To: Design office
Subject: Painting arm for our depot booths

We build spray booths for public bus and rail depots, which buy by tender and check every figure at acceptance. We need a wall-mounted six-axis spray painting arm, 300 a year, so that nobody has to stand in the booth while panels are sprayed.

The arm bolts to the upright face of a beam 400 mm high. The beam has eight M12 threads, at 170 across by 127 up and at 127 across by 170 up from the middle, and two 12 mm dowels on the level centre line, 176 mm either side. The base must stay within the beam's height, except above it, where cables and hoses arrive. Our leads end in 16B rectangular plugs, and the tool face is to ISO 9409-1-40-4-M6.

It has to do this:
- reach 1.5 m from the first axis to the tool face;
- carry 10 kg at the tool face, gun included;
- swing 150° to either side about the first axis;
- move the gun at 1 m/s at full reach, and return it within 0.5 mm;
- weigh no more than 150 kg with gun and regulator.

The paint is solvent-borne, so the booth is zone 1 under IEC 60079. Protection is IP54. Paint comes at up to 6 bar in 8 mm hose and must keep circulating as far as the arm. We have 220 V three-phase, 5 kW at most, and clean compressed air.

The arm must hold still when power fails. If the control fails at full speed, the shoulder must be stopped without scrapping the main structure. A depot fitter must be able to change any motor with the arm on the beam.

The maker is a machine builder that assembles by hand. It has no tooling for long runs and wants no hardened moulds for this product.

The designer's answer:

**What a wall does to the load**

With the base on an upright face, J1 is level and works against gravity. Its worst case is the arm stretched out sideways with 10 kg on the flange. I estimate 560 N m there. Upper arm, elbow, forearm, wrist and payload come to about 60 kg. J2 lies 0.2 m nearer to them, so it sees about 560 − 60 × 9.81 × 0.2 = 440 N m when the arm points straight out from the wall.

The links follow from the reach: 200 mm from J1 to J2, 650 to J3, then 634 along the forearm with a 115 mm offset, and 105 from J5 to the flange. Stretched, that is 200 + 650 + √(739² + 115²) = 1,598 mm to the flange and 1,494 to the wrist centre. The offset lets J4 be hollow: its axis passes 39 mm above the J3 barrel, which has a radius of 76.

**Keeping sparks from solvent, and other main choices**

| Question | Chosen | What loses, and why |
|---|---|---|
| Ignition protection | Ordinary servos in housings purged with air | Flameproof motors: the wrist motors are 40 mm square in 43 mm windows, which leaves 1.5 mm a side for a thick housing |
| J1 drive | Motor beside the axis, spur pair, hollow reducer | Coaxial motor: it fills the centre, and the harness must then wrap round the outside through 330° |
| Upper arm | One-sided, on the left | Fork round the shoulder: it spans from −180 to beyond +197 mm, and blocks the J2 motor's way out |
| Wrist motors | Across the forearm, with belts | J6 motor in the tilting body: it is 92 mm long, and the fork's web begins 60 mm behind J5 |
| Main links | Hollow castings | Welded boxes: every seam is a possible leak in a purged housing, and the hubs must still be bored afterwards |

**Torque, axis by axis**

"Needed" is the static load with 10 kg. Motor torque times ratio is before losses.

| Axis | Needed, N m | Motor × ratio | Reducer | Rated |
|---|---|---|---|---|
| J1 | 560 | 7.2 × 109.15 = 786 | 1,080 | 610 |
| J2 | 440 | 7.2 × 121 = 871 | 600 | 600 |
| J3 | 140 | 2.4 × 81 = 194 | 245 | 155 |
| J4 | 12 | 1.27 × 72 = 91 | 25 | 25 |
| J5 | 12 | 0.48 × 66.7 = 32 | 21 | 20 |
| J6 | load off centre only | 0.32 × 52.6 = 17 | 17 | 11 |

J3 carries 98 N × 0.748 m = 73 N m of payload, and the rest is my estimate for the links. J5 carries 98 × 0.105 = 10.3 N m plus the wrist itself.

J1 to J3 use cycloidal reducers, whose angular contact pairs also carry the links. J4 to J6 use strain wave units. The J1 spur pair sits ahead of its reducer, so its play is divided by 59: 0.24 mm at the wheel's 55.5 mm pitch radius becomes 0.12 mm at the flange.

The forearm hangs far out on J4. A 70 × 90 × 10 ball bearing in a ring on the elbow's nose, 35 mm ahead of the unit's own bearing, shares the tilting moment. If it worked against that bearing alone it would see about 107 N m / 0.035 m = 3.1 kN. It is rated for 12 kN.

**Links as sealed boxes**

The upper arm at its slimmest is about 114 × 59 mm with 9 mm walls, a section modulus near 42,000 mm³ the weak way, with its rounded corners. Even J1's whole 1,800 N m peak gives about 43 MPa there, against a yield of about 165 for sand-cast A356-T6. Fatigue at the conduit hole is still to be worked out. The forearm's general wall is 6 mm, but its flanks at the fork are thicker because they are faced and carry threads.

The outputs of J1 to J3, the forearm's root and the tool flange are each centred by a spigot. One diamond pin there only clocks the piece, so the scatter in the pin's radius can't jam the joint.

**Pieces and processes at 300 a year**

| Pieces | Material | Process, and what it asks |
|---|---|---|
| Base, turret, upper arm, elbow, forearm | A356 | Sand cast on cores, milled: draft, 3 mm stock, mouths that hold the cores |
| Hood and five covers | A356 | Sand cast rim up: 4 to 5 mm walls, machined joint faces |
| Caps, collar, nose ring, cartridge, pillars | 6061-T6 | Turned |
| Wrist body, adapter, manifold | 6061-T6 | Milled |
| Spur gears | 16MnCr5 | Hobbed, case-hardened |
| Trunnion, shafts, cable tube, sleeve | C45 | Turned; hard and ground where lip seals run |
| Brackets, J1 stop blade | S235 | Laser cut; brackets bent, the blade's key milled |
| Connector plate, lid, hatch, motor plates | 5052-H32 | Laser cut, tapped where needed |
| Tool flange, gun post, gun rod | Stainless 303 | Turned; the rod is sawn bright bar |
| J2 stop block, J1 stop pin | C45, 42CrMo4 | Milled, turned |
| Gaskets | NBR | Cut on steel-rule dies |
| Hose holder, cable liners | Acetal | Turned |

Motors, reducers, bearings, belts, mitre gears, seals, plugs, regulator and gun are bought. No piece made here needs a hardened mould.

**Harness, air and paint**

Twelve motor cables, five purge tubes and an earth wire pass through J1 in acetal liners with a 38 mm bore. Clips on either side stand about half a metre apart, so 165° of J1 twists the bundle by 330° a metre. Past J1 it loops round J2 and J3 in sealed conduits. Four thin leads and one tube go on through J4.

The five tubes end in the hood, the J2 cover, the upper arm, the J3 cover and the fork, and air flows back along the harness. They pass 5 × 8 = 40 l/min for 20 minutes before motors, brakes and encoders get power. The minutes count only while a flow switch on the outlet sees 35 l/min. A pressure switch cuts that power below 0.5 kPa; the encoders' back-up cells, held to 36 mA each, stay live.

Paint circulates through a manifold on the elbow, where the regulator stands. Gun hoses run outside, tied to a holder on the upper arm and to the forearm.

**When the control fails**

J1 carries a pin with a polyurethane sleeve, which meets a mild steel blade on the base at 168°. The blade bends and is replaced. But at 235 MPa its 20 × 20 mm root gives way at about 10 kN, or 1.5 kN m about J1, and a drive that stays on can push with 1.8. The root must be thickened, and the base checked for the higher force. J2 has two buffers that meet a steel block 2° past either end of its range. In a full-speed crash I expect a buffer to be crushed at about 36 kN.

**Building it and getting back in**

1. Base with stop blade and purge fittings; J1 reducer into the turret; turret onto the base; cable tube.
2. J2 drive, upper arm, then the elbow with its J3 and J4 drives.
3. Forearm and wrist, built on a bench. The forearm's eight root screws lean 10° outward, so that a straight driver passes the fork.
4. Harness, connector plate, J1 motor, covers.

Every motor leaves through its own cover. The wrist motors' plugs are reached through the opposite window. Three M12 eye bolts take the hoist.

**Against the brief**

| Target | Verdict |
|---|---|
| 400 mm beam, its threads and dowels | Met: base 392 mm; only the connector box stands above, with its plugs and fittings |
| 16B plugs, ISO tool face | Met |
| Reach 1.5 m | Met: 1,598 mm to the flange |
| 10 kg at the tool face | Not shown: with the load's centre at the face, J1's 610 N m is only 9% over an estimated 560, and J3's 155 only 11% over 140. The links must be weighed, and J1 or J3 geared lower if they are too heavy for it. J5 allows the load (20 − 12) / 98 = 0.08 m further out. To be tested moving |
| Swing 150° | Met: 165° each way |
| 1 m/s at full reach | Met: 163°/s × 1.598 m = 4.5 m/s about J1; acceleration to be tested |
| Return within 0.5 mm | To be tested |
| 150 kg | Met by estimate: 132 kg; to be weighed |
| Zone 1, IP54 | To be tested and certified. The ordinary 16B plugs, one of which carries 220 V, stand outside the purged housing, and need a purged cover that isn't drawn yet |
| Paint at 6 bar, circulating | Circulation met as far as the elbow; pressure to be tested |
| 220 V, 5 kW | 220 V met. Power to be tested: the motors give 4.4 kW together at their shafts, and with losses could draw over 5 kW if all ran at full load at once. The controller must cap the whole draw, its own and the brakes' included, at 5 kW, which slows moves that load every axis |
| Holds without power | To be tested; every motor has a brake |
| Shoulder crash | Open until J1's blade is thickened; then to be tested |
| Motor change on the beam | Not met yet: every motor comes out, but its brake comes off with it. Bolt-on locks for J1 to J3, to be worked out for twice the 560, 440 and 140 N m above because those are estimates, must come with the arm, so that it can't fall on the fitter; for J4 to J6 it is enough to prop the links beyond |

Some weak spots stay open. J1 and J3 have only about a tenth of static torque in hand. The bare arm turns J4 by 180° and J6 by 360° each way, but with outside hoses the paint programs must keep both within about a quarter turn. The hoses also need a slack loop behind the beam. J3 to J6 have no mechanical stops and rely on the controller. A safety monitor separate from it, in the cabinet, must listen to the encoders and cut the drives before an overrun tears a paint hose or the harness and starts a fire; its trip angles allow for the stopping travel, which is to be measured at full speed and load, and may narrow the working ranges. Paint between regulator and gun doesn't circulate, so that hose must be flushed. J6's drive passes through J5, so its motor has to turn whenever J5 does.

The model below still lacks the axis locks, the thicker J1 blade, the plugs' purged cover, the monitor and the power cap. I won't release it without the first three, nor before the monitor has been tested on every axis; the power cap can be set later, but before acceptance.

design.py (build123d, millimetres) builds the pieces and their assembly, and ends with product, the parts list, where each made piece names the folder of its shop programs. Its other words: bodies: what moves as one, the first standing still; joins: how the copies of a body hold; joints: a tree, each at 0 in the pose drawn; couples: gears, screws, belts and cables; cables: drawn only; order: each copy with the way it comes from, and how far; show: about six seconds of the product at work; stands: false if it is held, hung or bolted down; mounted: what a wall, door or bench holds; part_of: the larger machine; yearly: how many are made in a year; spec: the ratings, loads, sizes and flows of such a product; drives: what moves each axis; tools: tool points with their payload. Part 1 of 5:

FILE: design.py
"""Six-axis spray painting arm for wall mounting: 1.5 m reach, 10 kg payload, all motors in housings that are purged with air."""

import functools
import math
from typing import NamedTuple

from build123d import *


X, Y, Z = Vector(1, 0, 0), Vector(0, 1, 0), Vector(0, 0, 1)
UP = (Align.CENTER, Align.CENTER, Align.MIN)
PITCH = {2: 0.4, 3: 0.5, 4: 0.7, 5: 0.8, 6: 1, 8: 1.25, 10: 1.5, 12: 1.75}  # ISO 261 coarse
CLEARANCE = {2: 2.4, 3: 3.4, 4: 4.5, 5: 5.5, 6: 6.6, 8: 9, 10: 11, 12: 13.5}  # ISO 273 medium
HEAD = {2: 3.8, 3: 5.5, 4: 7, 5: 8.5, 6: 10, 8: 13, 10: 16, 12: 18}  # ISO 4762
COUNTERBORE = {3: 6, 4: 8, 5: 10, 6: 12, 8: 15, 10: 18, 12: 22}
DRILL_POINT = 140
PIPE_D, PIPE_PITCH, PIPE_LENGTH = 9.73, 0.907, 5.5  # ISO 228 G1/8
STEM_D, STEM_PITCH, STEM_LENGTH = 16.66, 1.337, 7  # ISO 228 G3/8
DRAFT, LEAST_DRAFT = 1.5, 1.1
STOCK = 3  # on cast faces that are machined
LEAD_IN = 0.8
SEAL_CONE = 20  # DIN 3760
SLIP = 0.03  # a spigot is this much under its H7 bore, and a bonded journal under its ring
PRESS = 0.02  # interference of a bearing's ring, and of a diamond pin's shank
DIAMOND_LAND, DIAMOND_ANGLE = {3: 0.6, 5: 1, 6: 1, 8: 1.6}, 60  # diamond pins: the width of the lands by diameter, and the flanks' angle to them
PIN_SHOULDER_D, PIN_SHOULDER, PIN_RECESS = {3: 5, 5: 7, 6: 9, 8: 11}, 1.5, 1.6  # their shoulder sets their height, and is shut in its recess by the mating face
GASKET_SHEET, GASKET = 1.5, 1.2  # free, and as the screws squeeze it
FOAM_SHEET, HOOD_GAP = 2, 1.4  # free, and as the hood is pushed against it
O_RING, GROOVE_WIDTH, GROOVE_DEPTH = 2, 2.8, 1.6  # squeezed by a fifth


def on(point, out, x=None):
    """The place at a point whose z points along out."""
    return Location(Plane(point, x_dir=x or (Y if abs(out.X) > 0.9 else X), z_dir=out))


def bolt_circle(place, d, count, start=0.0):
    return [(place * Rot(0, 0, start + 360 * k / count) * Pos(d / 2, 0)).position for k in range(count)]


def pairs(point, way, *steps):
    """A point shifted to both sides along way, once for each step."""
    return [Vector(point) + way * (side * step) for step in steps for side in (1, -1)]


class Holes(NamedTuple):
    """Like holes in one face. kind: drill, sink (flat-bottomed), ream or tap; depth is that of the full diameter or thread."""

    name: str
    spots: list
    out: Vector
    d: float
    depth: float
    kind: str = "drill"
    fine: float = 0

    @property
    def pitch(self):
        return self.fine or PITCH[self.d]

    @property
    def pilot(self):
        """Diameter and depth of the hole that is drilled first."""
        if self.kind == "tap":
            return round((self.d - self.pitch) * 10 + 0.01) / 10, self.depth + 2 * self.pitch
        return (self.d - 0.2, self.depth + 1) if self.kind == "ream" else (self.d, self.depth)

    @property
    def flat(self):
        """Seats, and the pilots of large threads, have a flat bottom."""
        return self.kind == "sink" or self.kind == "tap" and self.d > 16

    def within(self, place):
        """The same holes in the coordinates of a piece that stands at place."""
        plane = Plane(place)
        return self._replace(spots=[plane.to_local_coords(Vector(p)) for p in self.spots], out=plane.to_local_coords(plane.origin + self.out))

    def threads(self):
        ends = [[[round(v, 3) for v in p] for p in (Vector(s), Vector(s) - self.out * self.depth)] for s in self.spots]
        return [{"male": False, "d": self.d, "pitch": self.pitch, "from": a, "to": b} for a, b in ends]


class Screws(NamedTuple):
    """Like socket screws. spots lie on the tapped face, out points to the heads, grip is what lies under them."""

    name: str
    spots: list
    out: Vector
    size: int
    grip: float
    length: int

    def seats(self, above=0.0):
        return [Vector(p) + self.out * (self.grip + above) for p in self.spots]

    def tapped(self, depth=None):
        return Holes(self.name, self.spots, self.out, self.size, depth or self.length - self.grip + 1.5 * PITCH[self.size], "tap")

    def clear(self):
        return Holes(self.name, self.seats(), self.out, CLEARANCE[self.size], self.grip + 0.5)

    def clear_from_joint(self):
        return Holes(self.name, self.spots, -self.out, CLEARANCE[self.size], self.grip + 2)

    def sunk(self, depth, d=None):
        return Holes(self.name + " seat", self.seats(depth), self.out, d or COUNTERBORE[self.size], depth, "sink")


class Dowel(NamedTuple):
    """A dowel pin that stands half in each of two pieces. A diamond pin's outer half is relieved along radial, down to two lands, so that it only clocks what a pilot centres."""

    spot: Vector
    out: Vector
    d: int
    length: int
    radial: Vector = None

    def hole(self, side):
        return Holes("dowel", [self.spot], self.out * side, self.d, self.length / 2 + 0.5, "ream")

    def recess(self):
        return Holes("recess for the pin's shoulder", [self.spot], self.out, PIN_SHOULDER_D[self.d] + 1, PIN_RECESS, "sink")

    @property
    def place(self):
        return on(Vector(self.spot) - self.out * (self.length / 2), self.out, self.radial)


class Turned(NamedTuple):
    """A round piece as steps of (diameter, length) from z = 0, outside and inside, with broken edges and perhaps a rounded far end."""

    outside: list
    inside: list = ()
    edge: float = 0.5
    nose: float = 0
    cone: float = 0  # diameter at the tip of a far end that leads a lip seal on
    groove: tuple = ()  # for an O-ring: the bore that it seals in, and its height
    bell: float = 0  # radius of the bore's mouth at the far end

    @property
    def length(self):
        return sum(length for _, length in self.outside)

    def section(self):
        def corners(steps):
            z, points = 0, []
            for d, length in steps:
                points += [(d / 2, z), (d / 2, z := z + length)]
            return points

        rest = self.length - sum(length for _, length in self.inside)
        points = corners(self.outside) + corners([*self.inside, *([(0, rest)] if rest > 1e-6 else [])])[::-1]
        around = zip(points[-1:] + points, points, points[1:] + points[:1])
        proud = [b for a, b, c in around if b[0] and (b[0] - a[0]) * (c[1] - b[1]) > (b[1] - a[1]) * (c[0] - b[0])]
        tip = corners(self.inside)[-1] if self.bell else corners(self.outside)[-1] if self.nose or self.cone else None
        if self.cone:
            rise = (tip[0] - self.cone / 2) / math.tan(math.radians(SEAL_CONE))
            points[points.index(tip):points.index(tip) + 1] = [(tip[0], tip[1] - rise), (self.cone / 2, tip[1])]
        with BuildSketch() as half:
            Polygon(*points, align=None)
            if self.nose or self.bell:
                fillet(half.vertices().sort_by_distance(tip)[0], self.nose or self.bell)
            chamfer([half.vertices().sort_by_distance(p)[0] for p in proud if p != tip], self.edge)
        return Plane.XZ * half.sketch.face()


class Strip(NamedTuple):
    """A bracket of flat steel, bent once on a radius of its thickness. Its foot lies on z = 0; the upper faces of foot and leg meet at x = 0."""

    foot: float
    leg: float
    angle: float
    width: float
    thickness: float = 3


class Clip(NamedTuple):
    """A rubber-lined P-clip. Its screw stands on the origin, its loop lies toward +x, and the cables run along y."""

    d: int
    width: int
    band: float
    lining: float
    screw: int

    @property
    def r(self):
        return self.d / 2 + self.lining + self.band

    @property
    def reach(self):
        return self.r + HEAD[self.screw] / 2 + 1

    def middle(self, place):
        return (place * Pos(self.reach, 0, self.r)).position

    def fixing(self, name, place):
        return Screws(name, [place.position], Plane(place).z_dir, self.screw, 2 * self.band, 8)


class Plug(NamedTuple):
    """A motor's angle plug; it stands on z = 0, and its lead leaves along x. A round one is locked by its ring nut, a flat one by a screw through its heel."""

    width: int
    height: int
    reach: int
    nose: tuple  # a diameter with a flat, or an oblong with one corner off; it enters only its own socket, and only one way round
    thread: int = 0
    screw: int = 0

    @property
    def tail(self):
        return round(0.64 * self.width)

    @property
    def mouth(self):
        return Vector(self.reach, 0, self.height - self.tail / 2 - 2 if self.thread else self.height / 2)

    @property
    def heel(self):
        """Where its screw stands, and how high."""
        return Vector(-self.reach - HEAD[self.screw] / 2 - 0.6, 0, 2 * self.screw - 1)


class Servo(NamedTuple):
    """An AC servo motor with brake and absolute encoder; its flange face is z = 0 and its shaft points up."""

    watts: int
    frame: int
    corners: int
    flange: float
    length: int
    pilot: int
    pcd: int
    screw: int
    shaft: int
    shaft_length: int
    key: int
    centre: int  # DIN 332 D thread in the shaft's end
    plugs: tuple  # for power and brake, and for the encoder
    grams: int

    @property
    def stator(self):
        return round(0.58 * self.length)

    @property
    def brake(self):
        return round(0.82 * self.length)

    def bolts(self, place):
        return bolt_circle(place, self.pcd, 2 if self.frame == 40 else 4, 45)

    def socket(self, signal):
        """The socket for power and brake, or the encoder's; z points out of it. They face +x, but a 40 frame has them side by side in its end."""
        width = self.plugs[signal].width
        if self.frame == 40:
            return on((0, (width + 2) * (signal - 0.5), -self.length), -Z)
        return on(((0.31 if signal else 0.35) * self.frame + 6, 0, -(self.brake + self.length) / 2 if signal else width / 2 + 1 - self.brake), X)


class Cycloid(NamedTuple):
    """A cycloidal reducer; its output face is z = 0. Case: (diameter, height at which it ends) of body, flange and spigot; the input reaches down to the floor."""

    name: str
    carrier: int
    length: int
    proud: int
    body: tuple
    flange: tuple
    spigot: tuple
    cavity: int
    floor: int
    bore: int


# ---- Axes. Each link is drawn as if the arm stood on a floor: x forward, y to the viewer's right, z along J1.
J1_HEIGHT = 1070.5
SHOULDER_X, SHOULDER_Z = 200, 488
UPPER_ARM, ELBOW_OFFSET, FOREARM, WRIST = 650, 115, 634, 105
POSE = {"J1": 4.5, "J2": -7, "J3": 24.5, "J4": 0, "J5": -24, "J6": 0}
RANGE = {"J1": (-165, 165), "J2": (-70, 95), "J3": (-85, 75), "J4": (-180, 180), "J5": (-115, 115), "J6": (-360, 360)}
IN_BASE = on((0, 0, J1_HEIGHT), -Y, -Z)
IN_TURRET = IN_BASE * Rot(0, 0, POSE["J1"])
IN_ARM = IN_TURRET * Pos(SHOULDER_X, 0, SHOULDER_Z) * Rot(0, POSE["J2"], 0)
IN_ELBOW = IN_ARM * Pos(0, 0, UPPER_ARM) * Rot(0, POSE["J3"], 0)
IN_FOREARM = IN_ELBOW * Pos(FOREARM, 0, ELBOW_OFFSET) * Rot(POSE["J4"], 0, 0)
IN_WRIST = IN_FOREARM * Rot(0, POSE["J5"], 0)
IN_TOOL = IN_WRIST * Rot(POSE["J6"], 0, 0)


def j2(y):
    return Vector(SHOULDER_X, y, SHOULDER_Z)


def j3(y):
    return Vector(0, y, UPPER_ARM)


def j4(x, above=0.0):
    return Vector(x, 0, ELBOW_OFFSET + above)


# ---- Motors and reducers
ROUND_PLUGS = Plug(28, 36, 38, (18,), thread=23), Plug(21, 28, 26, (12,), thread=17)  # M23 and M17, with housings that swivel
FLAT_PLUGS = Plug(13, 11, 9, (12, 7), screw=3), Plug(13, 11, 9, (10,), screw=3)
SMALL_PLUGS = Plug(9, 7, 6, (8, 5), screw=2), Plug(9, 7, 6, (7,), screw=2)
PLUG_NOSE, PLUG_BARREL = 5, 8
SERVO_1500 = Servo(1500, 130, 164, 12, 163, 110, 145, 8, 22, 55, 8, 8, ROUND_PLUGS, 7100)
SERVO_750 = Servo(750, 80, 106, 8, 136, 70, 90, 6, 19, 35, 6, 6, FLAT_PLUGS, 3100)
SERVO_400 = Servo(400, 60, 78, 7, 140, 50, 70, 5, 14, 30, 5, 0, FLAT_PLUGS, 1700)
SERVO_150 = Servo(150, 40, 53, 5, 100, 30, 46, 4, 8, 20, 0, 0, SMALL_PLUGS, 750)
SERVO_100 = Servo(100, 40, 53, 5, 92, 30, 46, 4, 8, 20, 0, 0, SMALL_PLUGS, 650)
PILOT_HEIGHT = 2.5
J1_REDUCER = Cycloid("hollow single-stage cycloidal reducer 35 with its input shaft on two bearings, 59 to 1, 1080 N m", 150, 82, 6, (176, 38), (222, 60), (182, 74), 68, 20, 57)
J2_REDUCER = Cycloid("cycloidal reducer 60N, 121 to 1, 600 N m", 128, 70, 6, (144, 32), (183, 52), (145, 64), 38, 45, 0)
J3_REDUCER = Cycloid("cycloidal reducer 25N, 81 to 1, 245 N m", 94, 62, 4, (113, 27), (133, 45), (113, 55), 32, 33, 0)

# ---- The harness is clipped on both sides of J1 and of J4, half a metre apart, so that it twists under 360 degrees a metre and no plug bears it
HARNESS_CLIP, LEAD_CLIP = Clip(25, 15, 1, 1.8, 6), Clip(12, 12, 0.8, 1.5, 5)
CLIP_POST, CLIP_POST_STUD = 8, 8  # M5 standoffs: across the flats, and the length of the stud
LINER_PRESS = 0.1  # acetal liners with bell mouths keep the cables off the steel of the J1 tube and the J4 sleeve

# ---- Base
BASE_WIDTH, BASE_CORNER, BASE_PLATE = 392, 64, 26
BASE_FOOT_R, BASE_CONE_R, BASE_CONE_Z, BASE_TOP_R, BASE_TOP = 176, 158, 48, 122, 191
BASE_WALL, BASE_DECK, J1_SEAT = 12, 146, 164
BASE_RECESS_D, BASE_RECESS = 184, 168
BOX_END, BOX_WIDTH, BOX_TOP, BOX_CORNER = -274, 156, 188, 8
BOX_MOUTH_WIDTH, BOX_MOUTH_LOW, BOX_MOUTH_HIGH = 118, 20, 174
LID, LID_R, LID_RECESS = 4, 164, 9.5  # closes the foot
LID_AT = on((0, 0, LID_RECESS - GASKET), -Z)
HATCH, HATCH_R, HATCH_BORE, HATCH_WALL, HATCH_SEAT = 5, 55, 84, 16, Vector(-212, -72.5, 126)  # for the cells, in the box's left flank
HATCH_AT = on(HATCH_SEAT - Y * GASKET, -Y)
OUTLET_AT, INLET_AT, SWITCH_AT = PURGE_AT = [on((x, -75, 54), -Y, -Z) for x in (-252, -222, -192)]  # purge air's outlet and inlet, and the pressure switch
SWITCH_HEIGHT, FLOW_SWITCH_HEIGHT, FLOW_SWITCH_PORT, PURGE_WALL = 42, 50, Vector(14, 0, 24), 18
RELIEF_AT = OUTLET_AT * on(FLOW_SWITCH_PORT, X)  # all air that leaves passes the flow switch
PURGE_TUBE, DISTRIBUTOR_HEIGHT = 4, 22
DISTRIBUTOR_AT = on(INLET_AT.position + Y * (PURGE_WALL - 0.5), Y)  # inside, on a taper thread
DISTRIBUTOR_PORTS = bolt_circle(Pos(0, 0, DISTRIBUTOR_HEIGHT), 13, 5)
LUG_X, LUG_Y, LUG_R, LUG_TIP, LUG_LOW, LUG_HIGH = 40, 140, 24, 160, 216, 258
STOP_LENGTH, STOP_WIDTH, STOP_HEIGHT, STOP_CORNER, STOP_GRIP, STOP_SPACING = 62, 30, 21, 2, 10, 36
STOP_KEY, STOP_KEY_LENGTH, STOP_KEY_HEIGHT, STOP_SUNK, STOP_PLAY = 14, 24, 6.5, 7, 0.1  # a key under the block stands in a slot, whose wall takes the blow
# The J1 stop is a blade of mild steel. At 19 kN it bends, by 19 mm in a crash at full speed and load, and is then replaced; the castings stay elastic
BLADE, BLADE_FOOT, BLADE_FOOT_HEIGHT, BLADE_ROOT, BLADE_TIP, BLADE_HEIGHT, BLADE_FILLET = 20, 86, 20, 20, 14, 80, 6
BLADE_KEY, BLADE_KEY_HEIGHT, BLADE_SUNK, BLADE_SPACING = (84, 18), 10, 8, 56  # its foot is keyed into a pocket, whose end takes the blow
J1_STOP_AT = Rot(0, 0, 90 + math.degrees(math.atan2(LUG_Y, LUG_X))) * Pos(0, 148, 130)  # opposite the turret's lug
STOP_RIB = (114, 48)
TUBE_D, TUBE_BORE, TUBE_FLANGE, TUBE_TRACK = 50, 42, 78, 26  # its spigot centres and seals in the J1 reducer, and its hard end runs in a lip seal
LINER_SEAT = (44, 30)
TUBE = Turned([(TUBE_FLANGE, 4), (J1_REDUCER.bore - SLIP, 32), (TUBE_D + 1, 104), (TUBE_D, TUBE_TRACK)], [LINER_SEAT, (TUBE_BORE, 140 + TUBE_TRACK - 2 * LINER_SEAT[1]), LINER_SEAT], 0.4,
              cone=46.4, groove=(J1_REDUCER.bore, 29))
TUBE_LINER = Turned([(TUBE_BORE - 0.4, 54.5), (LINER_SEAT[0] + LINER_PRESS, 28), (TUBE_D - 2, 3)], [(38, 85.5)], 0.4, bell=3.5)
TUBE_HOLE = J1_REDUCER.bore + 1
TUBE_AT = Pos(0, 0, BASE_DECK - 4)
EARTH_SEAT, EARTH_SEAT_D = Vector(-76, 0, BASE_DECK), 36  # bare metal
TERMINAL, TERMINAL_MOUTH = 1.6, Vector(14, 0, 2.1)  # tubular ring terminal for 2.5 mm2
BASE_EARTH_AT = on(EARTH_SEAT + X * 8, -Z, -X)
J1_REDUCER_AT = Pos(0, 0, J1_SEAT)
PANEL, PANEL_WIDTH, PANEL_HEIGHT = 5, 146, 180
PANEL_AT = on((BOX_END - GASKET, 0, 96), -X, Y)
SOCKET_WIDTH, SOCKET_LENGTH, SOCKET_FOOT, SOCKET_HEIGHT, PLUG_HEIGHT = 43, 93, 113, 29, 76  # size 16B rectangular connectors
SOCKET_CUTOUT, SOCKET_SCREWS = (35, 82), (32, 103)
SOCKETS_AT = [on((BOX_END - GASKET - PANEL, y, 84), -X, Y) for y in (-31, 31)]
LEVER_PEGS = [(y, SOCKET_HEIGHT + z) for y in (-30, 30) for z in (-6, 3.5)]  # the levers turn on the socket's pegs and hook over the plug's
BRACKET, BRACKET_Y, BRACKET_Z = Strip(54, 106, 90, 18, 4), 12, 33  # on the connector plate, under the sockets; it carries the base's clip
BRACKET_AT = on((PANEL_AT.position.X, BRACKET_Y, BRACKET_Z), X, Y)
BASE_CLIP_AT = on((-174, BRACKET_Y, BRACKET_Z), -Y, Z)
BOARD_LENGTH, BOARD_WIDTH, BOARD, BOARD_SPACING, STANDOFF = 62, 56, 1.6, 46, 8
CELLS_AT, CELL_PEGS, CELL_PEG_D = [(-26, 9), (-26, -9)], [(2.75, 6), (49.25, -6)], 2.65  # Keystone 2460 holders for AA cells
BOARD_AT = on(HATCH_AT.position + Y * STANDOFF, Y)
BOARD_PLUG = (11, -BOARD_SPACING / 2)
WASHER, WASHER_D, WASHER_BORE, WASHER_SEAT = 2.5, 24, 13, BASE_PLATE - 2  # ISO 7089 M12; the base's bolts are tightened to 80 N m

BASE_BOLTS = Screws("Base bolt", [Vector(sx * a, sy * b) for a, b in ((170, 127), (127, 170)) for sx in (1, -1) for sy in (1, -1)], Z, 12, WASHER_SEAT + WASHER, 50)
J1_OUTPUT_SCREWS = Screws("J1 output screw", bolt_circle(J1_REDUCER_AT, 118, 9), -Z, 10, J1_SEAT - BASE_DECK, 35)
J1_DOWEL = Dowel(bolt_circle(J1_REDUCER_AT, 118, 1, 180)[0], Z, 8, 20, X)
TUBE_SCREWS = Screws("Cable tube screw", bolt_circle(Pos(0, 0, BASE_DECK), 68, 3), -Z, 4, 4, 12)
BRACKET_SCREWS = Screws("Cable bracket screw", pairs((PANEL_AT.position.X, -19, BRACKET_Z), Y, 14), X, 4, BRACKET.thickness, 8)
BASE_CLIP_SCREW = HARNESS_CLIP.fixing("Base clip screw", BASE_CLIP_AT)
BASE_EARTH_SCREW = Screws("Base earth screw", [BASE_EARTH_AT.position], -Z, 4, TERMINAL, 8)
J1_STOP_SCREWS = Screws("J1 stop screw", bolt_circle(J1_STOP_AT, BLADE_SPACING, 2), Z, 10, BLADE_FOOT_HEIGHT - 1, 40)
PANEL_SCREWS = Screws("Connector plate screw", [p for z in (16, 96, 176) for p in pairs((BOX_END, 0, z), Y, 66)], -X, 5, PANEL + GASKET, 16)
SOCKET_FIXINGS = Screws("Socket screw", [(at * p).position for at in SOCKETS_AT for p in GridLocations(*SOCKET_SCREWS, 2, 2)], -X, 4, 5, 10)
LID_SCREWS = Screws("Foot lid screw", bolt_circle(Pos(0, 0, LID_RECESS), 312, 12, 15), -Z, 4, LID + GASKET, 12)
HATCH_SCREWS = Screws("Hatch screw", bolt_circle(on(HATCH_SEAT, -Y), 98, 4, 45), -Y, 4, HATCH + GASKET, 16)
BOARD_SCREWS = Screws("Board screw", bolt_circle(BOARD_AT, BOARD_SPACING, 2, 90), Y, 3, BOARD, 6)
STANDOFF_HOLES = Holes("standoff", [p - Y * STANDOFF for p in BOARD_SCREWS.spots], Y, 3, HATCH, "tap")
# The arm is hoisted on three M12 eye bolts, two in the base's upper edge and one in the upper arm, either side of its centre of gravity
BASE_EYES = Holes("lifting eye", pairs((-BASE_WIDTH / 2, 0, BASE_PLATE / 2), Y, 107), -X, 12, 22, "tap")
BASE_DOWEL_HOLES = Holes("dowel for the beam", pairs((0, 0, 0), Y, 176), -Z, 12, 14, "ream")

# ---- Turret
SKIRT_R, SKIRT_LOW, SKIRT_HIGH, SKIRT_BORE = 122, 194, 250, 224
REST_PAD = (52, 50)  # on the skirt's left side, for the fixture
CASE_LOW, CASE_ROOF, DECK, TURRET_WALL = 236, 288, 312, 10  # gear case
HOOD_REAR, HOOD_WIDTH, HOOD_CORNER, HOOD_TOP, HOOD_EDGE, HOOD_WALL, HOOD_FLANGE, FLUTE_R = -166, 208, 62, 490, 10, 5, 12, 7
PORTAL, PORTAL_THICK = -8, 16  # the frame against which the hood closes
TOWER_LEFT, TOWER_RIGHT, TOWER_TOP, TOWER_EDGE = -84, 96, 484, 12
BARREL_D, BARREL_LEFT, BARREL_RIGHT, BARREL_ROOM = 202, -104, 120, 180
J2_OUTPUT, J2_MOTOR_SEAT, J2_RECESS_D, J2_MOTOR_SPOT = -110, 12, 184, 166
J2_REDUCER_AT = on(j2(J2_OUTPUT), Y)
J2_SEAT, J2_SPIGOT_END = J2_OUTPUT + J2_REDUCER.flange[1], J2_OUTPUT + J2_REDUCER.spigot[1] + 2
J2_MOTOR_AT = on(j2(J2_MOTOR_SEAT), -Y, (-X).rotate(Axis.Y, -30))  # its plugs stand between two of the cover's bosses, toward the cable way
J2_COVER_END, J2_COVER_FLAT, J2_COVER_KNEE, COVER_WALL = 197, 68, 142, 5
STOP_SEAT = 106
J2_STOP_AT = on(j2(BARREL_LEFT + STOP_KEY_LENGTH / 2) + X * STOP_SEAT, X, Z)
# The stop's boss runs out into the barrel on both sides. The corners of its flank are (from J2, from its middle)
STOP_BOSS, STOP_BOSS_END = [(40, 87), (84, 61), (STOP_SEAT + STOCK, 29)], BARREL_LEFT + STOP_WIDTH + 6
J1_MODULE, J1_PINION_TEETH, J1_WHEEL_TEETH = 1.5, 40, 74
J1_MOTOR_AT = on((-J1_MODULE * (J1_PINION_TEETH + J1_WHEEL_TEETH) / 2, 0, DECK), -Z, Y)
J1_CASE_SEAT, J1_SPIGOT_END = J1_SEAT + J1_REDUCER.flange[1], CASE_LOW + 18
J1_INPUT_FLANGE, J1_INPUT_SPIGOT, J1_PINION_WAY = 258, 62, 68
J1_WHEEL = Turned([(J1_MODULE * (J1_WHEEL_TEETH + 2), 18)], [(J1_INPUT_SPIGOT, 18)])
J1_WHEEL_AT = on((0, 0, J1_INPUT_FLANGE), Z, Y)
J1_PINION = Turned([(J1_MODULE * (J1_PINION_TEETH + 2), 21), (34, 14)], [(SERVO_1500.shaft, 35)])
J1_PINION_AT = J1_MOTOR_AT * on((0, 0, SERVO_1500.shaft_length), -Z, Y)
SEAL_D, SEAL_WIDTH = 72, 8  # DIN 3760 A 50 x 72 x 8
GLAND_D, GLAND_PITCH, GLAND_THREAD, GLAND_BORE, GLAND_HEIGHT, GLAND_SPOT = 32, 1.5, 8, 25, 18, 42  # M32 conduit fittings
GLAND_NUT, GLAND_D_OUTSIDE, GLAND_BEND, GLAND_GRIP = 6, 35, 30, 18  # an elbow fitting bends on this radius; a rubber star in each fitting grips the harness
CONDUIT = 28.5  # corrugated, size 23
TURRET_GLAND_AT = on((96, TOWER_LEFT + 2, 348), -Y)
TURRET_BRACKET, TURRET_CLIP_Z = Strip(33, 62, -25, 36), 410  # on the hood's frame; it holds the turret's clip on the J1 axis
TURRET_CLIP_AT = Pos(0, 0, TURRET_CLIP_Z) * Rot(0, 0, TURRET_BRACKET.angle) * on((HARNESS_CLIP.r, -HARNESS_CLIP.reach, 0), -X, Y)
TURRET_BRACKET_AT = on(Axis(TURRET_CLIP_AT.position, Plane(TURRET_CLIP_AT).x_dir).intersect(Plane.YZ.offset(PORTAL - TURRET_BRACKET.thickness)) + X * TURRET_BRACKET.thickness, -X, Y)
# The reducers of J1 to J4 have a grease inlet and a vent each, and the wrist has one plug
J1_GREASE_AT = [on(Vector(LUG_X - 10, 0, 274) + out * (HOOD_WIDTH / 2 - 5), out) for out in (Y, -Y)]
J2_GREASE_AT = [on(spot, X) for spot in pairs(j2(-22) + X * (BARREL_D / 2 - 7.5), Z, 26)]
# The striker is a pin in a socket of the lug; its polyurethane sleeve meets the J1 stop at 168 degrees, and gives 8 mm
STRIKER_D, STRIKER_SOCKET, STRIKER_TIP, STRIKER_BUFFER_D, STRIKER_BUFFER = 28, 34, 22, 44, 16
STRIKER_SEAT = Vector(LUG_X, LUG_Y, LUG_LOW + 1)
STRIKER = Turned([(STRIKER_D - SLIP, STRIKER_SOCKET + 2), (STRIKER_TIP, STRIKER_BUFFER)], edge=0.8)

J1_CASE_SCREWS = Screws("J1 case screw", bolt_circle(Pos(0, 0, J1_CASE_SEAT), 208, 8, 22.5), -Z, 8, J1_REDUCER.flange[1] - J1_REDUCER.body[1], 40)
J1_WHEEL_SCREWS = Screws("J1 wheel screw", bolt_circle(J1_WHEEL_AT, 78, 6), Z, 5, 12.5, 20)
J1_MOTOR_SCREWS = Screws("J1 motor screw", SERVO_1500.bolts(J1_MOTOR_AT), Z, 8, SERVO_1500.flange, 25)
HOOD_SCREWS = Screws("Hood screw", [p for x, y in ((-30, 95), (-153, 70)) for p in pairs((x, 0, DECK), Y, y)], Z, 6, HOOD_FLANGE + GASKET, 25)
TURRET_BRACKET_SCREWS = Screws("Turret bracket screw", pairs((PORTAL, -82, TURRET_CLIP_Z), Z, 10), -X, 5, TURRET_BRACKET.thickness, 10)
TURRET_CLIP_SCREW = HARNESS_CLIP.fixing("Turret clip screw", TURRET_CLIP_AT)
STRIKER_SCREW = Screws("Striker screw", [STRIKER_SEAT + Z * STRIKER_SOCKET], Z, 8, LUG_HIGH - LUG_LOW - STRIKER_SOCKET - 2, 20)
J2_CASE_SCREWS = Screws("J2 case screw", bolt_circle(on(j2(J2_SEAT), Y), 168, 12, 15), -Y, 8, J2_REDUCER.flange[1] - J2_REDUCER.body[1], 35)
J2_MOTOR_SCREWS = Screws("J2 motor screw", SERVO_1500.bolts(J2_MOTOR_AT), Y, 8, SERVO_1500.flange, 25)
J2_COVER_SCREWS = Screws("J2 cover screw", bolt_circle(on(j2(BARREL_RIGHT), Y), 183, 4), Y, 5, 10, 20)
J2_STOP_SCREWS = Screws("J2 stop screw", bolt_circle(J2_STOP_AT, STOP_SPACING, 2), X, 10, STOP_GRIP, 25)
J2_GEAR_SCREW = Screws("J2 input gear screw", [J2_MOTOR_AT.position - Y * SERVO_1500.shaft_length], -Y, SERVO_1500.centre, 12, 25)

# ---- Upper arm. Rows of the beam: z, half width, outer y, inner y, corner radius
ARM_PARTING, ARM_WALL = -134, 9
ARM_ROWS = [(30, 82, -174, -111, 16), (130, 73, -174, -110, 16), (260, 63, -172, -110, 16), (400, 57, -167, -108, 16), (520, 57, -160, -99, 16), (630, 63, -155, -90, 16)]
SHOULDER_HUB_R, SHOULDER_FACE, SHOULDER_FLOOR, SHOULDER_END, SHOULDER_MOUTH = 101, -107, -130, -180, 130
ELBOW_HUB_R, ELBOW_FACE, ELBOW_FLOOR, ELBOW_END, ELBOW_MOUTH = 79, -83, -104, -160, 88
J3_OUTPUT = -86
# Two dogs on the arm carry buffers, which meet the J2 stop just past either end of the range. Their outlines are (along the stop's radius, away from its middle)
# A crash at full speed and load crushes the buffer, which is then replaced; dog, block and boss bear it
BUFFER_D, BUFFER, BUFFER_STUD, BUFFER_R, BUFFER_Y, OVERRUN = 20, 30, 10, 118, -97, 2
DOG_FACE, DOG_END = STOP_LENGTH / 2 + BUFFER - 1, -87
DOG_BACK = [(135, DOG_FACE), (118, 84), (60, 122)]
DOG, DOG_WEB = [(96, DOG_FACE), *DOG_BACK, (40, 104)], [(80, 14), *DOG_BACK, (0, 90)]
DOGS = [(90 - limit + side * OVERRUN, side) for limit, side in zip(RANGE["J2"], (1, -1))]
BUFFERS_AT = [Rot(0, turn, 0) * on((side * (DOG_FACE + (BUFFER_Y - ARM_PARTING) * math.tan(math.radians(DRAFT))), BUFFER_Y, BUFFER_R), (X * -side).rotate(Axis.Z, -side * DRAFT), Z) for turn, side in DOGS]
BUFFER_HOLES = [Holes("buffer", [at.position], Plane(at).z_dir, 6, BUFFER_STUD + 2, "tap") for at in BUFFERS_AT]
ARM_EYE = Holes("lifting eye", [Vector(-57.5, -130, 540)], -X, 12, 22, "tap")
CAP_SPIGOT, CAP_GROOVE = 8, 4
SHOULDER_CAP = Turned([(SHOULDER_MOUTH - 0.1, CAP_SPIGOT), (164, 9)], [(GLAND_D - GLAND_PITCH, CAP_SPIGOT + 9)], nose=3, groove=(SHOULDER_MOUTH, CAP_GROOVE))
SHOULDER_CAP_AT = on((0, SHOULDER_END + CAP_SPIGOT, 0), -Y)
ELBOW_CAP = Turned([(ELBOW_MOUTH - 0.1, CAP_SPIGOT), (116, 23)], [(78, CAP_SPIGOT + 17)], nose=6, groove=(ELBOW_MOUTH, CAP_GROOVE))
ELBOW_CAP_AT = on(j3(ELBOW_END + CAP_SPIGOT), -Y)
SHOULDER_GLAND_AT = SHOULDER_CAP_AT * Pos(0, 0, SHOULDER_CAP.length)
ARM_GLAND_AT = on((0, -106, 200), Y, Z.rotate(Axis.Y, -30))  # an elbow fitting, which leads its conduit off along x
ARM_EARTH_AT = on((0, SHOULDER_FLOOR, 22), -Y, -Z)
HOLDER = Turned([(42, 161)], nose=18)
HOLDER_AT = on((6, -162, 520), -Y)
HOLDER_STUD = Holes("holder stud", [HOLDER_AT.position], -Y, 10, 18, "tap")

J2_OUTPUT_SCREWS = Screws("J2 output screw", bolt_circle(on((0, J2_OUTPUT, 0), Y), 96, 9), -Y, 10, J2_OUTPUT - SHOULDER_FLOOR, 35)
J2_DOWEL = Dowel(bolt_circle(on((0, J2_OUTPUT, 0), Y), 96, 1, 180)[0], Y, 8, 20, X)
J3_OUTPUT_SCREWS = Screws("J3 output screw", bolt_circle(on(j3(J3_OUTPUT), Y), 66, 6), -Y, 8, J3_OUTPUT - ELBOW_FLOOR, 30)
J3_DOWEL = Dowel(bolt_circle(on(j3(J3_OUTPUT), Y), 66, 1, 90)[0], Y, 6, 16, Z)
ARM_EARTH_SCREW = Screws("Arm earth screw", [ARM_EARTH_AT.position], -Y, 4, TERMINAL, 8)
SHOULDER_CAP_SCREWS = Screws("Shoulder cap screw", bolt_circle(on((0, SHOULDER_END, 0), Y), 145, 6), -Y, 5, 4, 12)
ELBOW_CAP_SCREWS = Screws("Elbow cap screw", bolt_circle(on(j3(ELBOW_END), Y), 98, 4, 45), -Y, 5, 17, 25)

# ---- Elbow
ELBOW_WIDTH, ELBOW_REAR, ELBOW_FRONT, ELBOW_NOSE, ELBOW_EDGE, ELBOW_WALL = 136, -60, 207, 132, 10, 8
ELBOW_CHIN, ELBOW_CHIN_X, NOSE_LOW, NOSE_HIGH, NOSE_WIDTH, NOSE_FROM = -60, 80, 54, 197, 116, 84
J3_BARREL_D, J3_BARREL_LEFT, J3_BARREL_RIGHT, J3_ROOM = 152, -81, 95, 124
J3_MOTOR_SEAT, J3_RECESS_D, J3_MOTOR_SPOT, J3_CHAMBER_END = -4, 134, 110, -22
J3_REDUCER_AT = on((0, J3_OUTPUT, 0), Y)
J3_SEAT, J3_SPIGOT_END = J3_OUTPUT + J3_REDUCER.flange[1], J3_OUTPUT + J3_REDUCER.spigot[1] + 1
J3_MOTOR_AT = on((0, J3_MOTOR_SEAT, 0), -Y)
J3_COVER_END = 146
PAD_X, PAD_LENGTH, PAD_WIDTH, PAD_HEIGHT = -11, 22, 76, 3
PAD_HOLES = Holes("pad", pairs((PAD_X, 0, ELBOW_FRONT + PAD_HEIGHT), Y, 30), Z, 5, 6, "tap")
REAR_LOW, REAR_THIN, REAR_THICK, REAR_MOUTH_WIDTH, REAR_MOUTH_LOW = 82, -71, -93, 96, 94
REAR_CAP_R, REAR_CAP_TOP_R, REAR_CAP_END, REAR_STEPS = 47, 34, -112, [(46, 25), (43.5, 33)]  # steps: radius and height
J4_MODULE, J4_PINION_TEETH, J4_WHEEL_TEETH = 1, 34, 49
J4_CENTRES = J4_MODULE * (J4_PINION_TEETH + J4_WHEEL_TEETH) / 2
J4_MOTOR_SEAT, J4_BULKHEAD, J4_MOTOR_SPOT, J4_SEAT, J4_RECESS_D, J4_CHAMBER_END = 55, 12, 68, 116.5, 96, 100
J4_MOTOR_AT = on(j4(J4_MOTOR_SEAT, J4_CENTRES), X, -Z)
J4_REDUCER_AT = on(j4(J4_SEAT), X)
SLEEVE_D, J4_SEAL_D, J4_SEAL_WIDTH = 20, 30, 7  # DIN 3760 A 20 x 30 x 7 keeps the gears' grease from the motor
J4_SEAL_AT = on(j4(J4_MOTOR_SEAT + J4_BULKHEAD), -X)
# Hollow strain wave unit, size 20
J4_FLANGE_D, J4_FLANGE, J4_BODY_D, J4_BODY, J4_OUTPUT_D, J4_OUTPUT, J4_INPUT_D, J4_INPUT, J4_BORE = 95, 8, 74, 25.5, 62, 19, 34, 31.5, 21
J4_WHEEL = Turned([(J4_MODULE * (J4_WHEEL_TEETH + 2), 12)], [(J4_BORE, 9), (J4_INPUT_D, 3)], 0.3)
J4_WHEEL_AT = on(j4(J4_SEAT - J4_INPUT - 9), X, Z)
J4_PINION = Turned([(J4_MODULE * (J4_PINION_TEETH + 2), 11), (26, 11)], [(SERVO_400.shaft, 22)], 0.3)
J4_PINION_AT = J4_MOTOR_AT * on((0, 0, SERVO_400.shaft_length + 2), -Z, Y)
ELBOW_GLAND_AT = on((54, 34, ELBOW_CHIN + 2), -Z, (-Y).rotate(Axis.Z, -30))
ELBOW_POST, ELBOW_POST_AT = 20, on((14, J3_MOTOR_SEAT, 47.5), Y, Z)  # a standoff beside the J3 motor carries the elbow's clip
ELBOW_CLIP_AT = ELBOW_POST_AT * Pos(0, 0, ELBOW_POST)
J3_GREASE_AT = [on(Y * -26 + out * (J3_BARREL_D / 2 - 2), out) for out in (-Z, -X)]
J4_GREASE_AT = [on((76, 2 - ELBOW_WIDTH / 2, z), -Y) for z in (92, 172)]
ELBOW_EARTH_AT = on((60, 2 - ELBOW_WIDTH / 2, 132), -Y)  # for the gun's earth wire
# A ball bearing in a ring on the nose shares the forearm's tilting moment with the unit's own; the collar slides into it with retaining compound
COLLAR_D, COLLAR_END, COLLAR_FLANGE = 116, 178, 10
NOSE_BEARING_BORE, NOSE_BEARING_RING, NOSE_BEARING_D, NOSE_BEARING_WIDTH = 70, 76, 90, 10  # bearing 6814
NOSE_RING_END, NOSE_SPIGOT = COLLAR_END - COLLAR_FLANGE - 1, 4
NOSE_RING = Turned([(J4_RECESS_D - SLIP, NOSE_SPIGOT), (COLLAR_D, NOSE_RING_END - ELBOW_NOSE)],
                   [(NOSE_BEARING_D - 4, NOSE_RING_END - ELBOW_NOSE + NOSE_SPIGOT - NOSE_BEARING_WIDTH), (NOSE_BEARING_D - PRESS, NOSE_BEARING_WIDTH)])
NOSE_RING_AT, NOSE_BEARING_AT = on(j4(ELBOW_NOSE - NOSE_SPIGOT), X), on(j4(NOSE_RING_END - NOSE_BEARING_WIDTH), X)

J3_CASE_SCREWS = Screws("J3 case screw", bolt_circle(on((0, J3_SEAT, 0), Y), 123, 12, 15), -Y, 5, J3_REDUCER.flange[1] - J3_REDUCER.body[1], 30)
J3_MOTOR_SCREWS = Screws("J3 motor screw", SERVO_750.bolts(J3_MOTOR_AT), Y, 6, SERVO_750.flange, 20)
J3_COVER_SCREWS = Screws("J3 cover screw", bolt_circle(on((0, J3_BARREL_RIGHT, 0), Y), 135, 4, 10), Y, 5, 11, 20)
J4_MOTOR_SCREWS = Screws("J4 motor screw", SERVO_400.bolts(J4_MOTOR_AT), -X, 5, SERVO_400.flange, 16)
J4_CASE_SCREWS = Screws("J4 case screw", bolt_circle(J4_REDUCER_AT, 84, 12), X, 3, J4_FLANGE, 16)
J4_WHEEL_SCREWS = Screws("J4 wheel screw", bolt_circle(J4_WHEEL_AT * Pos(0, 0, 9), 27.5, 6), -X, 3, 9, 12)
REAR_SCREWS = Screws("Elbow cover screw", [p for z in (98, 188) for p in pairs((ELBOW_REAR, 0, z), Y, 55)], -X, 5, 11, 20)
J3_GEAR_SCREW = Screws("J3 input gear screw", [J3_MOTOR_AT.position - Y * SERVO_750.shaft_length], -Y, SERVO_750.centre, 6, 16)
NOSE_SCREWS = Screws("Nose ring screw", bolt_circle(on(j4(ELBOW_NOSE), X), 105, 8, 22.5), X, 4, 30, 40)
ELBOW_CLIP_SCREW = LEAD_CLIP.fixing("Elbow clip screw", ELBOW_CLIP_AT)
ELBOW_POST_HOLE = Holes("standoff", [ELBOW_POST_AT.position], Y, LEAD_CLIP.screw, CLIP_POST_STUD + 1.5, "tap")
ELBOW_EARTH_SCREW = Screws("Elbow earth screw", [ELBOW_EARTH_AT.position], -Y, 4, TERMINAL, 8)

# Paint manifold and regulator, in front of the forearm's root
MANIFOLD_X, MANIFOLD, MANIFOLD_Z, MANIFOLD_WIDTH, MANIFOLD_BAR, MANIFOLD_TONGUE, PORT_Y, PASSAGE = 194, 16, 254, 96, 24, 58, 34, 5
PILLAR = Turned([(14, MANIFOLD_X - ELBOW_NOSE)], [(CLEARANCE[6], MANIFOLD_X - ELBOW_NOSE)])
MANIFOLD_SCREWS = Screws("Manifold screw", pairs((ELBOW_NOSE, 0, 186), Y, 20), X, 6, PILLAR.length + MANIFOLD / 2, 80)
MANIFOLD_PORTS = Holes("paint port G1/8", pairs((MANIFOLD_X, 0, MANIFOLD_Z), -Y, PORT_Y), -X, PIPE_D, 7, "tap", PIPE_PITCH)
STEM_PORT = Holes("regulator port G3/8", [Vector(MANIFOLD_X, 0, MANIFOLD_Z)], -X, STEM_D, STEM_LENGTH + 2.1, "tap", STEM_PITCH)
PASSAGE_DEPTH = 9  # a cross hole joins the three ports
TAPER_PLUG, TAPER_PITCH, TAPER_LENGTH = 8, 1, 8  # DIN 906 M8 x 1, in both ends of the cross hole
PASSAGE_AT = on((MANIFOLD_X + PASSAGE_DEPTH, 0, MANIFOLD_Z), Y)
REGULATOR_AT = on(STEM_PORT.spots[0], -X, Z)
REGULATOR_TOP, REGULATOR_OUTLET = 122, Vector(17, 0, 55)

# ---- Forearm, about the wrist centre. Rows: x, left y, right y, half height, corner radius
COLLAR_SPIGOT, COLLAR_SPIGOT_LENGTH, COLLAR_WEB, COLLAR_RING_D = 72, 8, 10.5, 32  # O-rings on both sides of the web keep J4's grease from the forearm
COLLAR_X = J4_SEAT + J4_OUTPUT - FOREARM
ROOT, ROOT_FLANGE = COLLAR_END - FOREARM, 12
# The forearm's screws stand in four pairs that lean outward, so that a straight driver passes the fork; each sits in a scallop cut by a disc
ROOT_LEAN, ROOT_OFFSET, ROOT_HALF_PAIR, ROOT_SIDES = 10, 47.5, 19.5, (Y, Z, -Y, -Z)
SCALLOP_D, SCALLOP, SCALLOP_PAST = 50, 6, 5.5
SLEEVE_BORE, SLEEVE_PILOT = 16.5, 22
COLLAR = Turned([(NOSE_BEARING_BORE - SLIP, ROOT - COLLAR_FLANGE - COLLAR_X + 2), (COLLAR_D, COLLAR_FLANGE), (COLLAR_SPIGOT - SLIP, COLLAR_SPIGOT_LENGTH)],
                [(J4_OUTPUT_D, 2), (COLLAR_RING_D, GROOVE_DEPTH), (SLEEVE_PILOT, COLLAR_WEB - GROOVE_DEPTH - GROOVE_WIDTH), (SLEEVE_PILOT + 2 * GROOVE_DEPTH, GROOVE_WIDTH),
                 (J4_OUTPUT_D, ROOT + COLLAR_SPIGOT_LENGTH - COLLAR_X - COLLAR_WEB)], 0.4)
COLLAR_AT = on((COLLAR_X - 2, 0, 0), X)
SLEEVE = Turned([(38, 3), (SLEEVE_PILOT - SLIP, 9), (SLEEVE_D, 80)], [(SLEEVE_BORE, 92)], 0.25, cone=17.7)  # hard where the lip seal runs
SLEEVE_AT = on((COLLAR_X + COLLAR_WEB + 3, 0, 0), -X)
SLEEVE_LINER = Turned([(SLEEVE_BORE + LINER_PRESS, 45.5), (SLEEVE_D - 1.5, 4)], [(13.5, 49.5)], 0.3, bell=1.5)
FOREARM_ROWS = [(-450, -44, 44, 44, 41), (-410, -43, 43, 43, 35), (-340, -43, 43, 43, 32), (-270, -43, 43, 43, 32), (-232, -43, 44, 43, 30),
                (-210, -46, 52, 45, 21), (-188, -51, 65, 48, 10), (-165, -52, 67, 50, 8), (-120, -52, 67, 52, 7), (-40, -52, 67, 56, 6), (62, -52, 67, 56, 6)]
FOREARM_WALL, FORK_R, FORK_LEFT, FORK_RIGHT, SLOT_WIDTH, WEB_X, WEB_R = 6, 57, -48, 62, 75, -116, 56
WINDOW_FROM, WINDOW_TO, WINDOW_HEIGHT = -164, -68, 43
FOREARM_POST, FOREARM_POST_AT = 30, on((-170, 52, -14), -Y, -Z)  # a standoff on a boss in the right flank carries the forearm's clip
FOREARM_CLIP_AT = FOREARM_POST_AT * Pos(0, 0, FOREARM_POST)
KEYHOLE = 11  # a notch in the left window lets the driver reach it
KEYHOLE_ENDS = [Vector(FOREARM_POST_AT.position.X + x, FORK_LEFT + 10, FOREARM_POST_AT.position.Z) for x in (14, 0)]
NECK_TIE_X, NECK_TIE_HOSES, NECK_TIE_R = -239, Vector(-41, -41), 10.5  # a cable tie holds the gun's hoses to the forearm's rear left corner
SIDE_FRONT_R, SIDE_REAR_R, SIDE_REAR_X, SIDE_WALL, SIDE_EDGE = 54, 43, -140, 4, 8  # belt covers
LEFT_COVER_END, LEFT_COVER_LOW, LEFT_COVER_KNEE, RIGHT_COVER_END = -76, -58, -118, 92  # the cast inside of either clears its pulleys by 4 mm
# Belts: round teeth of 3 mm pitch, 6 wide. Teeth of the belt, the motor's pulley and the joint's; the joint's has no flanges, so the belt slides on from the side
BELT_PITCH, BELT_WIDTH, BELT_BACK, BELT_LAND, BELT_TOOTH = 3, 6, 0.8, 0.38, 1.15
J5_BELT, J6_BELT = (145, 45, 60), (100, 38, 40)
PULLEY_WIDTH, PULLEY_CHEEK, PULLEY_GAP, WRIST_SHAFT = 10, 1.4, 10, 8
FLAT_R, FLAT_LENGTH = WRIST_SHAFT / 2 - 0.5, 4  # each set screw in the wrist bears on a flat
MOTOR_PLATE, MOTOR_PLATE_R, MOTOR_PLATE_WIDTH, MOTOR_PLATE_SLOTS, SLOT_TRAVEL = 4, 34, 44, (18, 54), 4


def belt_centres(belt):
    """The distance between the pulleys at which the belt is tight."""
    loop, small, large = (teeth * BELT_PITCH for teeth in belt)
    straight = loop - (small + large) / 2
    return (straight + math.sqrt(straight**2 - 2 * ((large - small) / math.pi) ** 2)) / 4


J5_MOTOR_AT = on((-belt_centres(J5_BELT), FORK_RIGHT, 0), Y, -Z)
J6_MOTOR_AT = on((-belt_centres(J6_BELT), FORK_LEFT, 0), -Y, -Z)
J5_PLATE_AT, J6_PLATE_AT = on(J5_MOTOR_AT.position, Y, X), on(J6_MOTOR_AT.position, -Y, X)
J5_REDUCER_AT = on((0, FORK_RIGHT, 0), Y)
J5_FLANGE_D, J5_FLANGE, J5_BODY_D, J5_BODY, J5_OUTPUT_D, J5_OUTPUT, CUP_D = 79, 5, 63, 22, 38, 33.5, 43  # strain wave unit, size 17
SUPPORT_BORE, SUPPORT_RING, SUPPORT_D, SUPPORT_WIDTH = 50, 55, 65, 7  # bearing 6810, pressed into the fork; the trunnion slides into it with retaining compound, which sets with the rings unloaded

J4_OUTPUT_SCREWS = Screws("J4 output screw", bolt_circle(on((COLLAR_X, 0, 0), X), 46, 8), X, 4, COLLAR_WEB, 16)
SLEEVE_SCREWS = Screws("Sleeve screw", bolt_circle(on((COLLAR_X + COLLAR_WEB, 0, 0), X), 31, 3, 22.5), X, 3, 3, 8)

ROOT_PAIRS = [Screws("Forearm screw", pairs(X * ROOT + side * (ROOT_OFFSET - ROOT_FLANGE * out.dot(side) / out.X), X.cross(side), ROOT_HALF_PAIR), out, 5, ROOT_FLANGE / out.X, 20)
              for side, out in [(side, X.rotate(Axis((0, 0, 0), X.cross(side)), ROOT_LEAN)) for side in ROOT_SIDES]]
ROOT_SCREWS = ROOT_PAIRS[0]._replace(spots=[spot for pair in ROOT_PAIRS for spot in pair.spots])
FOREARM_CLIP_SCREW = LEAD_CLIP.fixing("Forearm clip screw", FOREARM_CLIP_AT)
ROOT_DOWEL = Dowel(bolt_circle(on((ROOT, 0, 0), X), 100, 1, 90)[0], X, 5, 12, Z)
J5_CASE_SCREWS = Screws("J5 case screw", bolt_circle(J5_REDUCER_AT, 71, 6), Y, 4, J5_FLANGE, 12)
J5_PLATE_SCREWS = Screws("J5 plate screw", [(J5_PLATE_AT * p).position for p in GridLocations(*MOTOR_PLATE_SLOTS, 2, 2)], Y, 4, MOTOR_PLATE, 12)
J6_PLATE_SCREWS = Screws("J6 plate screw", [(J6_PLATE_AT * p).position for p in GridLocations(*MOTOR_PLATE_SLOTS, 2, 2)], -Y, 4, MOTOR_PLATE, 12)
J5_MOTOR_SCREWS = Screws("J5 motor screw", SERVO_150.bolts(J5_PLATE_AT), -Y, 4, SERVO_150.flange, 10)
J6_MOTOR_SCREWS = Screws("J6 motor screw", SERVO_100.bolts(J6_PLATE_AT), Y, 4, SERVO_100.flange, 10)
SIDE_SPOTS = [(34, 34), (34, -34), (-58, 43), (-58, -43), (-176, 0)]
LEFT_COVER_SCREWS = Screws("Left cover screw", [Vector(x, FORK_LEFT, z) for x, z in SIDE_SPOTS], -Y, 4, 5, 12)
RIGHT_COVER_SCREWS = Screws("Right cover screw", [Vector(x, FORK_RIGHT, z) for x, z in SIDE_SPOTS], Y, 4, 13, 20)

# ---- Wrist
WRIST_R, WRIST_END, WRIST_CORNER, WRIST_FLOOR, WRIST_BORE, WRIST_GROOVE = 35, 55, 6, 26, 36, 48
TAIL_R, TAIL_X = 20, -34
MITRE_MODULE, MITRE_TEETH, MITRE_FACE, MITRE_BACK = 1, 20, 4, 18
SMALL_D, SMALL_WIDTH, SMALL_RING, SMALL_LIP = 16, 5, 10.4, 13.6  # bearing 688
TRUNNION = Turned([(WRIST_BORE - SLIP, WRIST_R - MITRE_BACK), (SUPPORT_BORE - SLIP, 0.5 - FORK_LEFT - WRIST_R), (SUPPORT_BORE + 3, 2.5)], [(SMALL_D - PRESS / 2, 31), (SMALL_LIP, 2)], 0.4, groove=(WRIST_BORE, 11))
TRUNNION_AT = on((0, -MITRE_BACK, 0), -Y)
BEARING_SPACER = Turned([(SMALL_D - 0.1, 21)], [(SMALL_LIP, 21)], 0.2)
CROSS_SHAFT = Turned([(WRIST_SHAFT, 40), (SMALL_RING, 9), (WRIST_SHAFT, PULLEY_WIDTH)], edge=0.3)
SHAFT_START = 9
# J6 is a closed strain wave unit, size 20: its maker centres splines and crossed roller bearing on each other, and its wave generator floats on an Oldham hub
J6_BODY_D, J6_BODY, J6_NOSE_D, J6_PILOT, J6_OUTPUT_D, J6_OUTPUT, J6_RECESS_D = 70, 21, 57, 54, 44, 84, 20
WAVE_X, WAVE_D, WAVE, WAVE_HUB_D, WAVE_HUB = 63, 48.8, 6.5, 19, 4.5
CARTRIDGE_D, CARTRIDGE_SEAT, CARTRIDGE_PROUD = 24, 43, 2  # the cartridge carries the shaft's bearings, and its proud rim centres the unit on them
CARTRIDGE_LIP = CARTRIDGE_SEAT - MITRE_BACK - SMALL_WIDTH  # between its two bearings; it takes thrust either way
CARTRIDGE_FLANGE = WRIST_END + CARTRIDGE_PROUD - CARTRIDGE_SEAT
CARTRIDGE = Turned([(CARTRIDGE_D - SLIP, CARTRIDGE_SEAT - MITRE_BACK), (J6_PILOT - SLIP, CARTRIDGE_FLANGE)],
                   [(SMALL_D - PRESS / 2, SMALL_WIDTH), (SMALL_LIP, CARTRIDGE_LIP), (SMALL_D - PRESS / 2, SMALL_WIDTH), (22, CARTRIDGE_FLANGE - SMALL_WIDTH)], 0.3)
J6_SHAFT = Turned([(WRIST_SHAFT, CARTRIDGE_SEAT + SMALL_WIDTH - SHAFT_START), (SMALL_RING, WAVE_X - WAVE_HUB - CARTRIDGE_SEAT - SMALL_WIDTH), (WRIST_SHAFT, WAVE_HUB + WAVE)], edge=0.3)
FLANGE_D, FLANGE_PCD, FLANGE_RECESS, FLANGE_RECESS_DEPTH = 50, 40, 25, 5  # ISO 9409-1-40-4-M6
FLANGE_SPIGOT, TAB, TAB_R, TAB_TURN = 3, 3, 38, 225  # a tab reaches out past the unit, and carries the zero mark
TOOL_FLANGE = Turned([(J6_RECESS_D - SLIP, FLANGE_SPIGOT), (2 * TAB_R, TAB), (FLANGE_D, WRIST - J6_OUTPUT - TAB)],
                     [(0, WRIST - J6_OUTPUT + FLANGE_SPIGOT - FLANGE_RECESS_DEPTH), (FLANGE_RECESS, FLANGE_RECESS_DEPTH)], 0.4)
WRIST_GREASE_AT = on((9, 0, 1 - WRIST_R), -Z)


def j6(x):
    return on((x, 0, 0), X)


CARTRIDGE_AT, J6_REDUCER_AT, TOOL_FLANGE_AT = j6(MITRE_BACK), j6(WRIST_END), j6(J6_OUTPUT - FLANGE_SPIGOT)
J5_OUTPUT_SCREWS = Screws("J5 output screw", bolt_circle(on((0, J5_OUTPUT, 0), Y), 27, 6), -Y, 4, J5_OUTPUT - WRIST_FLOOR, 16)
TRUNNION_SCREWS = Screws("Trunnion screw", bolt_circle(on((0, -WRIST_R, 0), -Y), 43, 4, 45), -Y, 3, TRUNNION.length + MITRE_BACK - WRIST_R, 25)
CARTRIDGE_SCREWS = Screws("Cartridge screw", bolt_circle(j6(CARTRIDGE_SEAT), 38, 4, 45), X, 3, 9, 16)
J6_CASE_SCREWS = Screws("J6 case screw", bolt_circle(J6_REDUCER_AT, 64, 12, 15), X, 3, J6_BODY, 30)
FLANGE_SCREWS = Screws("Tool flange screw", bolt_circle(j6(J6_OUTPUT), 34, 8, 22.5), X, 3, 10, 16)
FLANGE_DOWEL = Dowel(bolt_circle(j6(J6_OUTPUT), 34, 1, 270)[0], -X, 3, 8, Z)

# ---- Tool
ADAPTER, ADAPTER_R, ADAPTER_END, ADAPTER_CORNER = 12, 26, 84, 5
VALVE_Y, VALVE_WIDTH, VALVE_DEPTH, VALVE_HEIGHT, VALVE_CAP = 54, 48, 40, 55, 10
VALVE_AT = on((WRIST + ADAPTER, VALVE_Y, 0), X)
POST, LOCK_NUT = Turned([(13, 6), (17, 75)], edge=0.8), 6.8
LOCK_NUT_AT = VALVE_AT * Pos(0, 0, VALVE_HEIGHT + VALVE_CAP)
POST_AT = LOCK_NUT_AT * Pos(0, 0, 8)  # its stud is bonded into it; the post is turned to aim the rod, and the nut locks it
ROD_D, ROD_X, GUN_Y = 10, 259, -20
GUN_ROD = Turned([(ROD_D - SLIP, 122)])  # bright bar, h9
GUN_ROD_AT = on((ROD_X, VALVE_Y + 10, 0), -Y)
GUN_AT = on((ROD_X, GUN_Y, 0), X, Z)
GUN_R, GUN_BACK, GUN_TIP, GUN_PORT_R = 19, -38, 54, 10
GUN_EARTH_AT = on((-GUN_R - 1, 0, -4), -X, -Z)  # on the gun's back
ADAPTER_SCREWS = Screws("Adapter screw", bolt_circle(j6(WRIST), FLANGE_PCD, 4, 45), X, 6, ADAPTER, 20)
TOOL_DOWEL = Dowel(bolt_circle(j6(WRIST), FLANGE_PCD, 1, 90)[0], X, 6, 12)
VALVE_SCREWS = Screws("Valve screw", bolt_circle(VALVE_AT, 30, 2), -X, 5, ADAPTER - 5.5, 16)
GUN_EARTH_SCREW = Screws("Gun earth screw", [(GUN_AT * GUN_EARTH_AT).position], -Z, 4, TERMINAL, 8)


# ---- Zero marks: with an axis at zero, two notches stand in line across its joint, and a gauge pin lies in both
def notch(centre, out, d=6, depth=6):
    return Holes("zero mark", [Vector(centre)], out, d, depth, "sink")


J1_MARK, J2_MARK, J3_MARK = X * (SKIRT_R + 1), (Z * 99).rotate(Axis.Y, 135), (Z * 75.5).rotate(Axis.Y, -120)
J4_MARK, J5_MARK, J6_MARK = Z * -COLLAR_D / 2, (X * FORK_R).rotate(Axis.Y, 19), (Y * TAB_R).rotate(Axis.X, TAB_TURN)
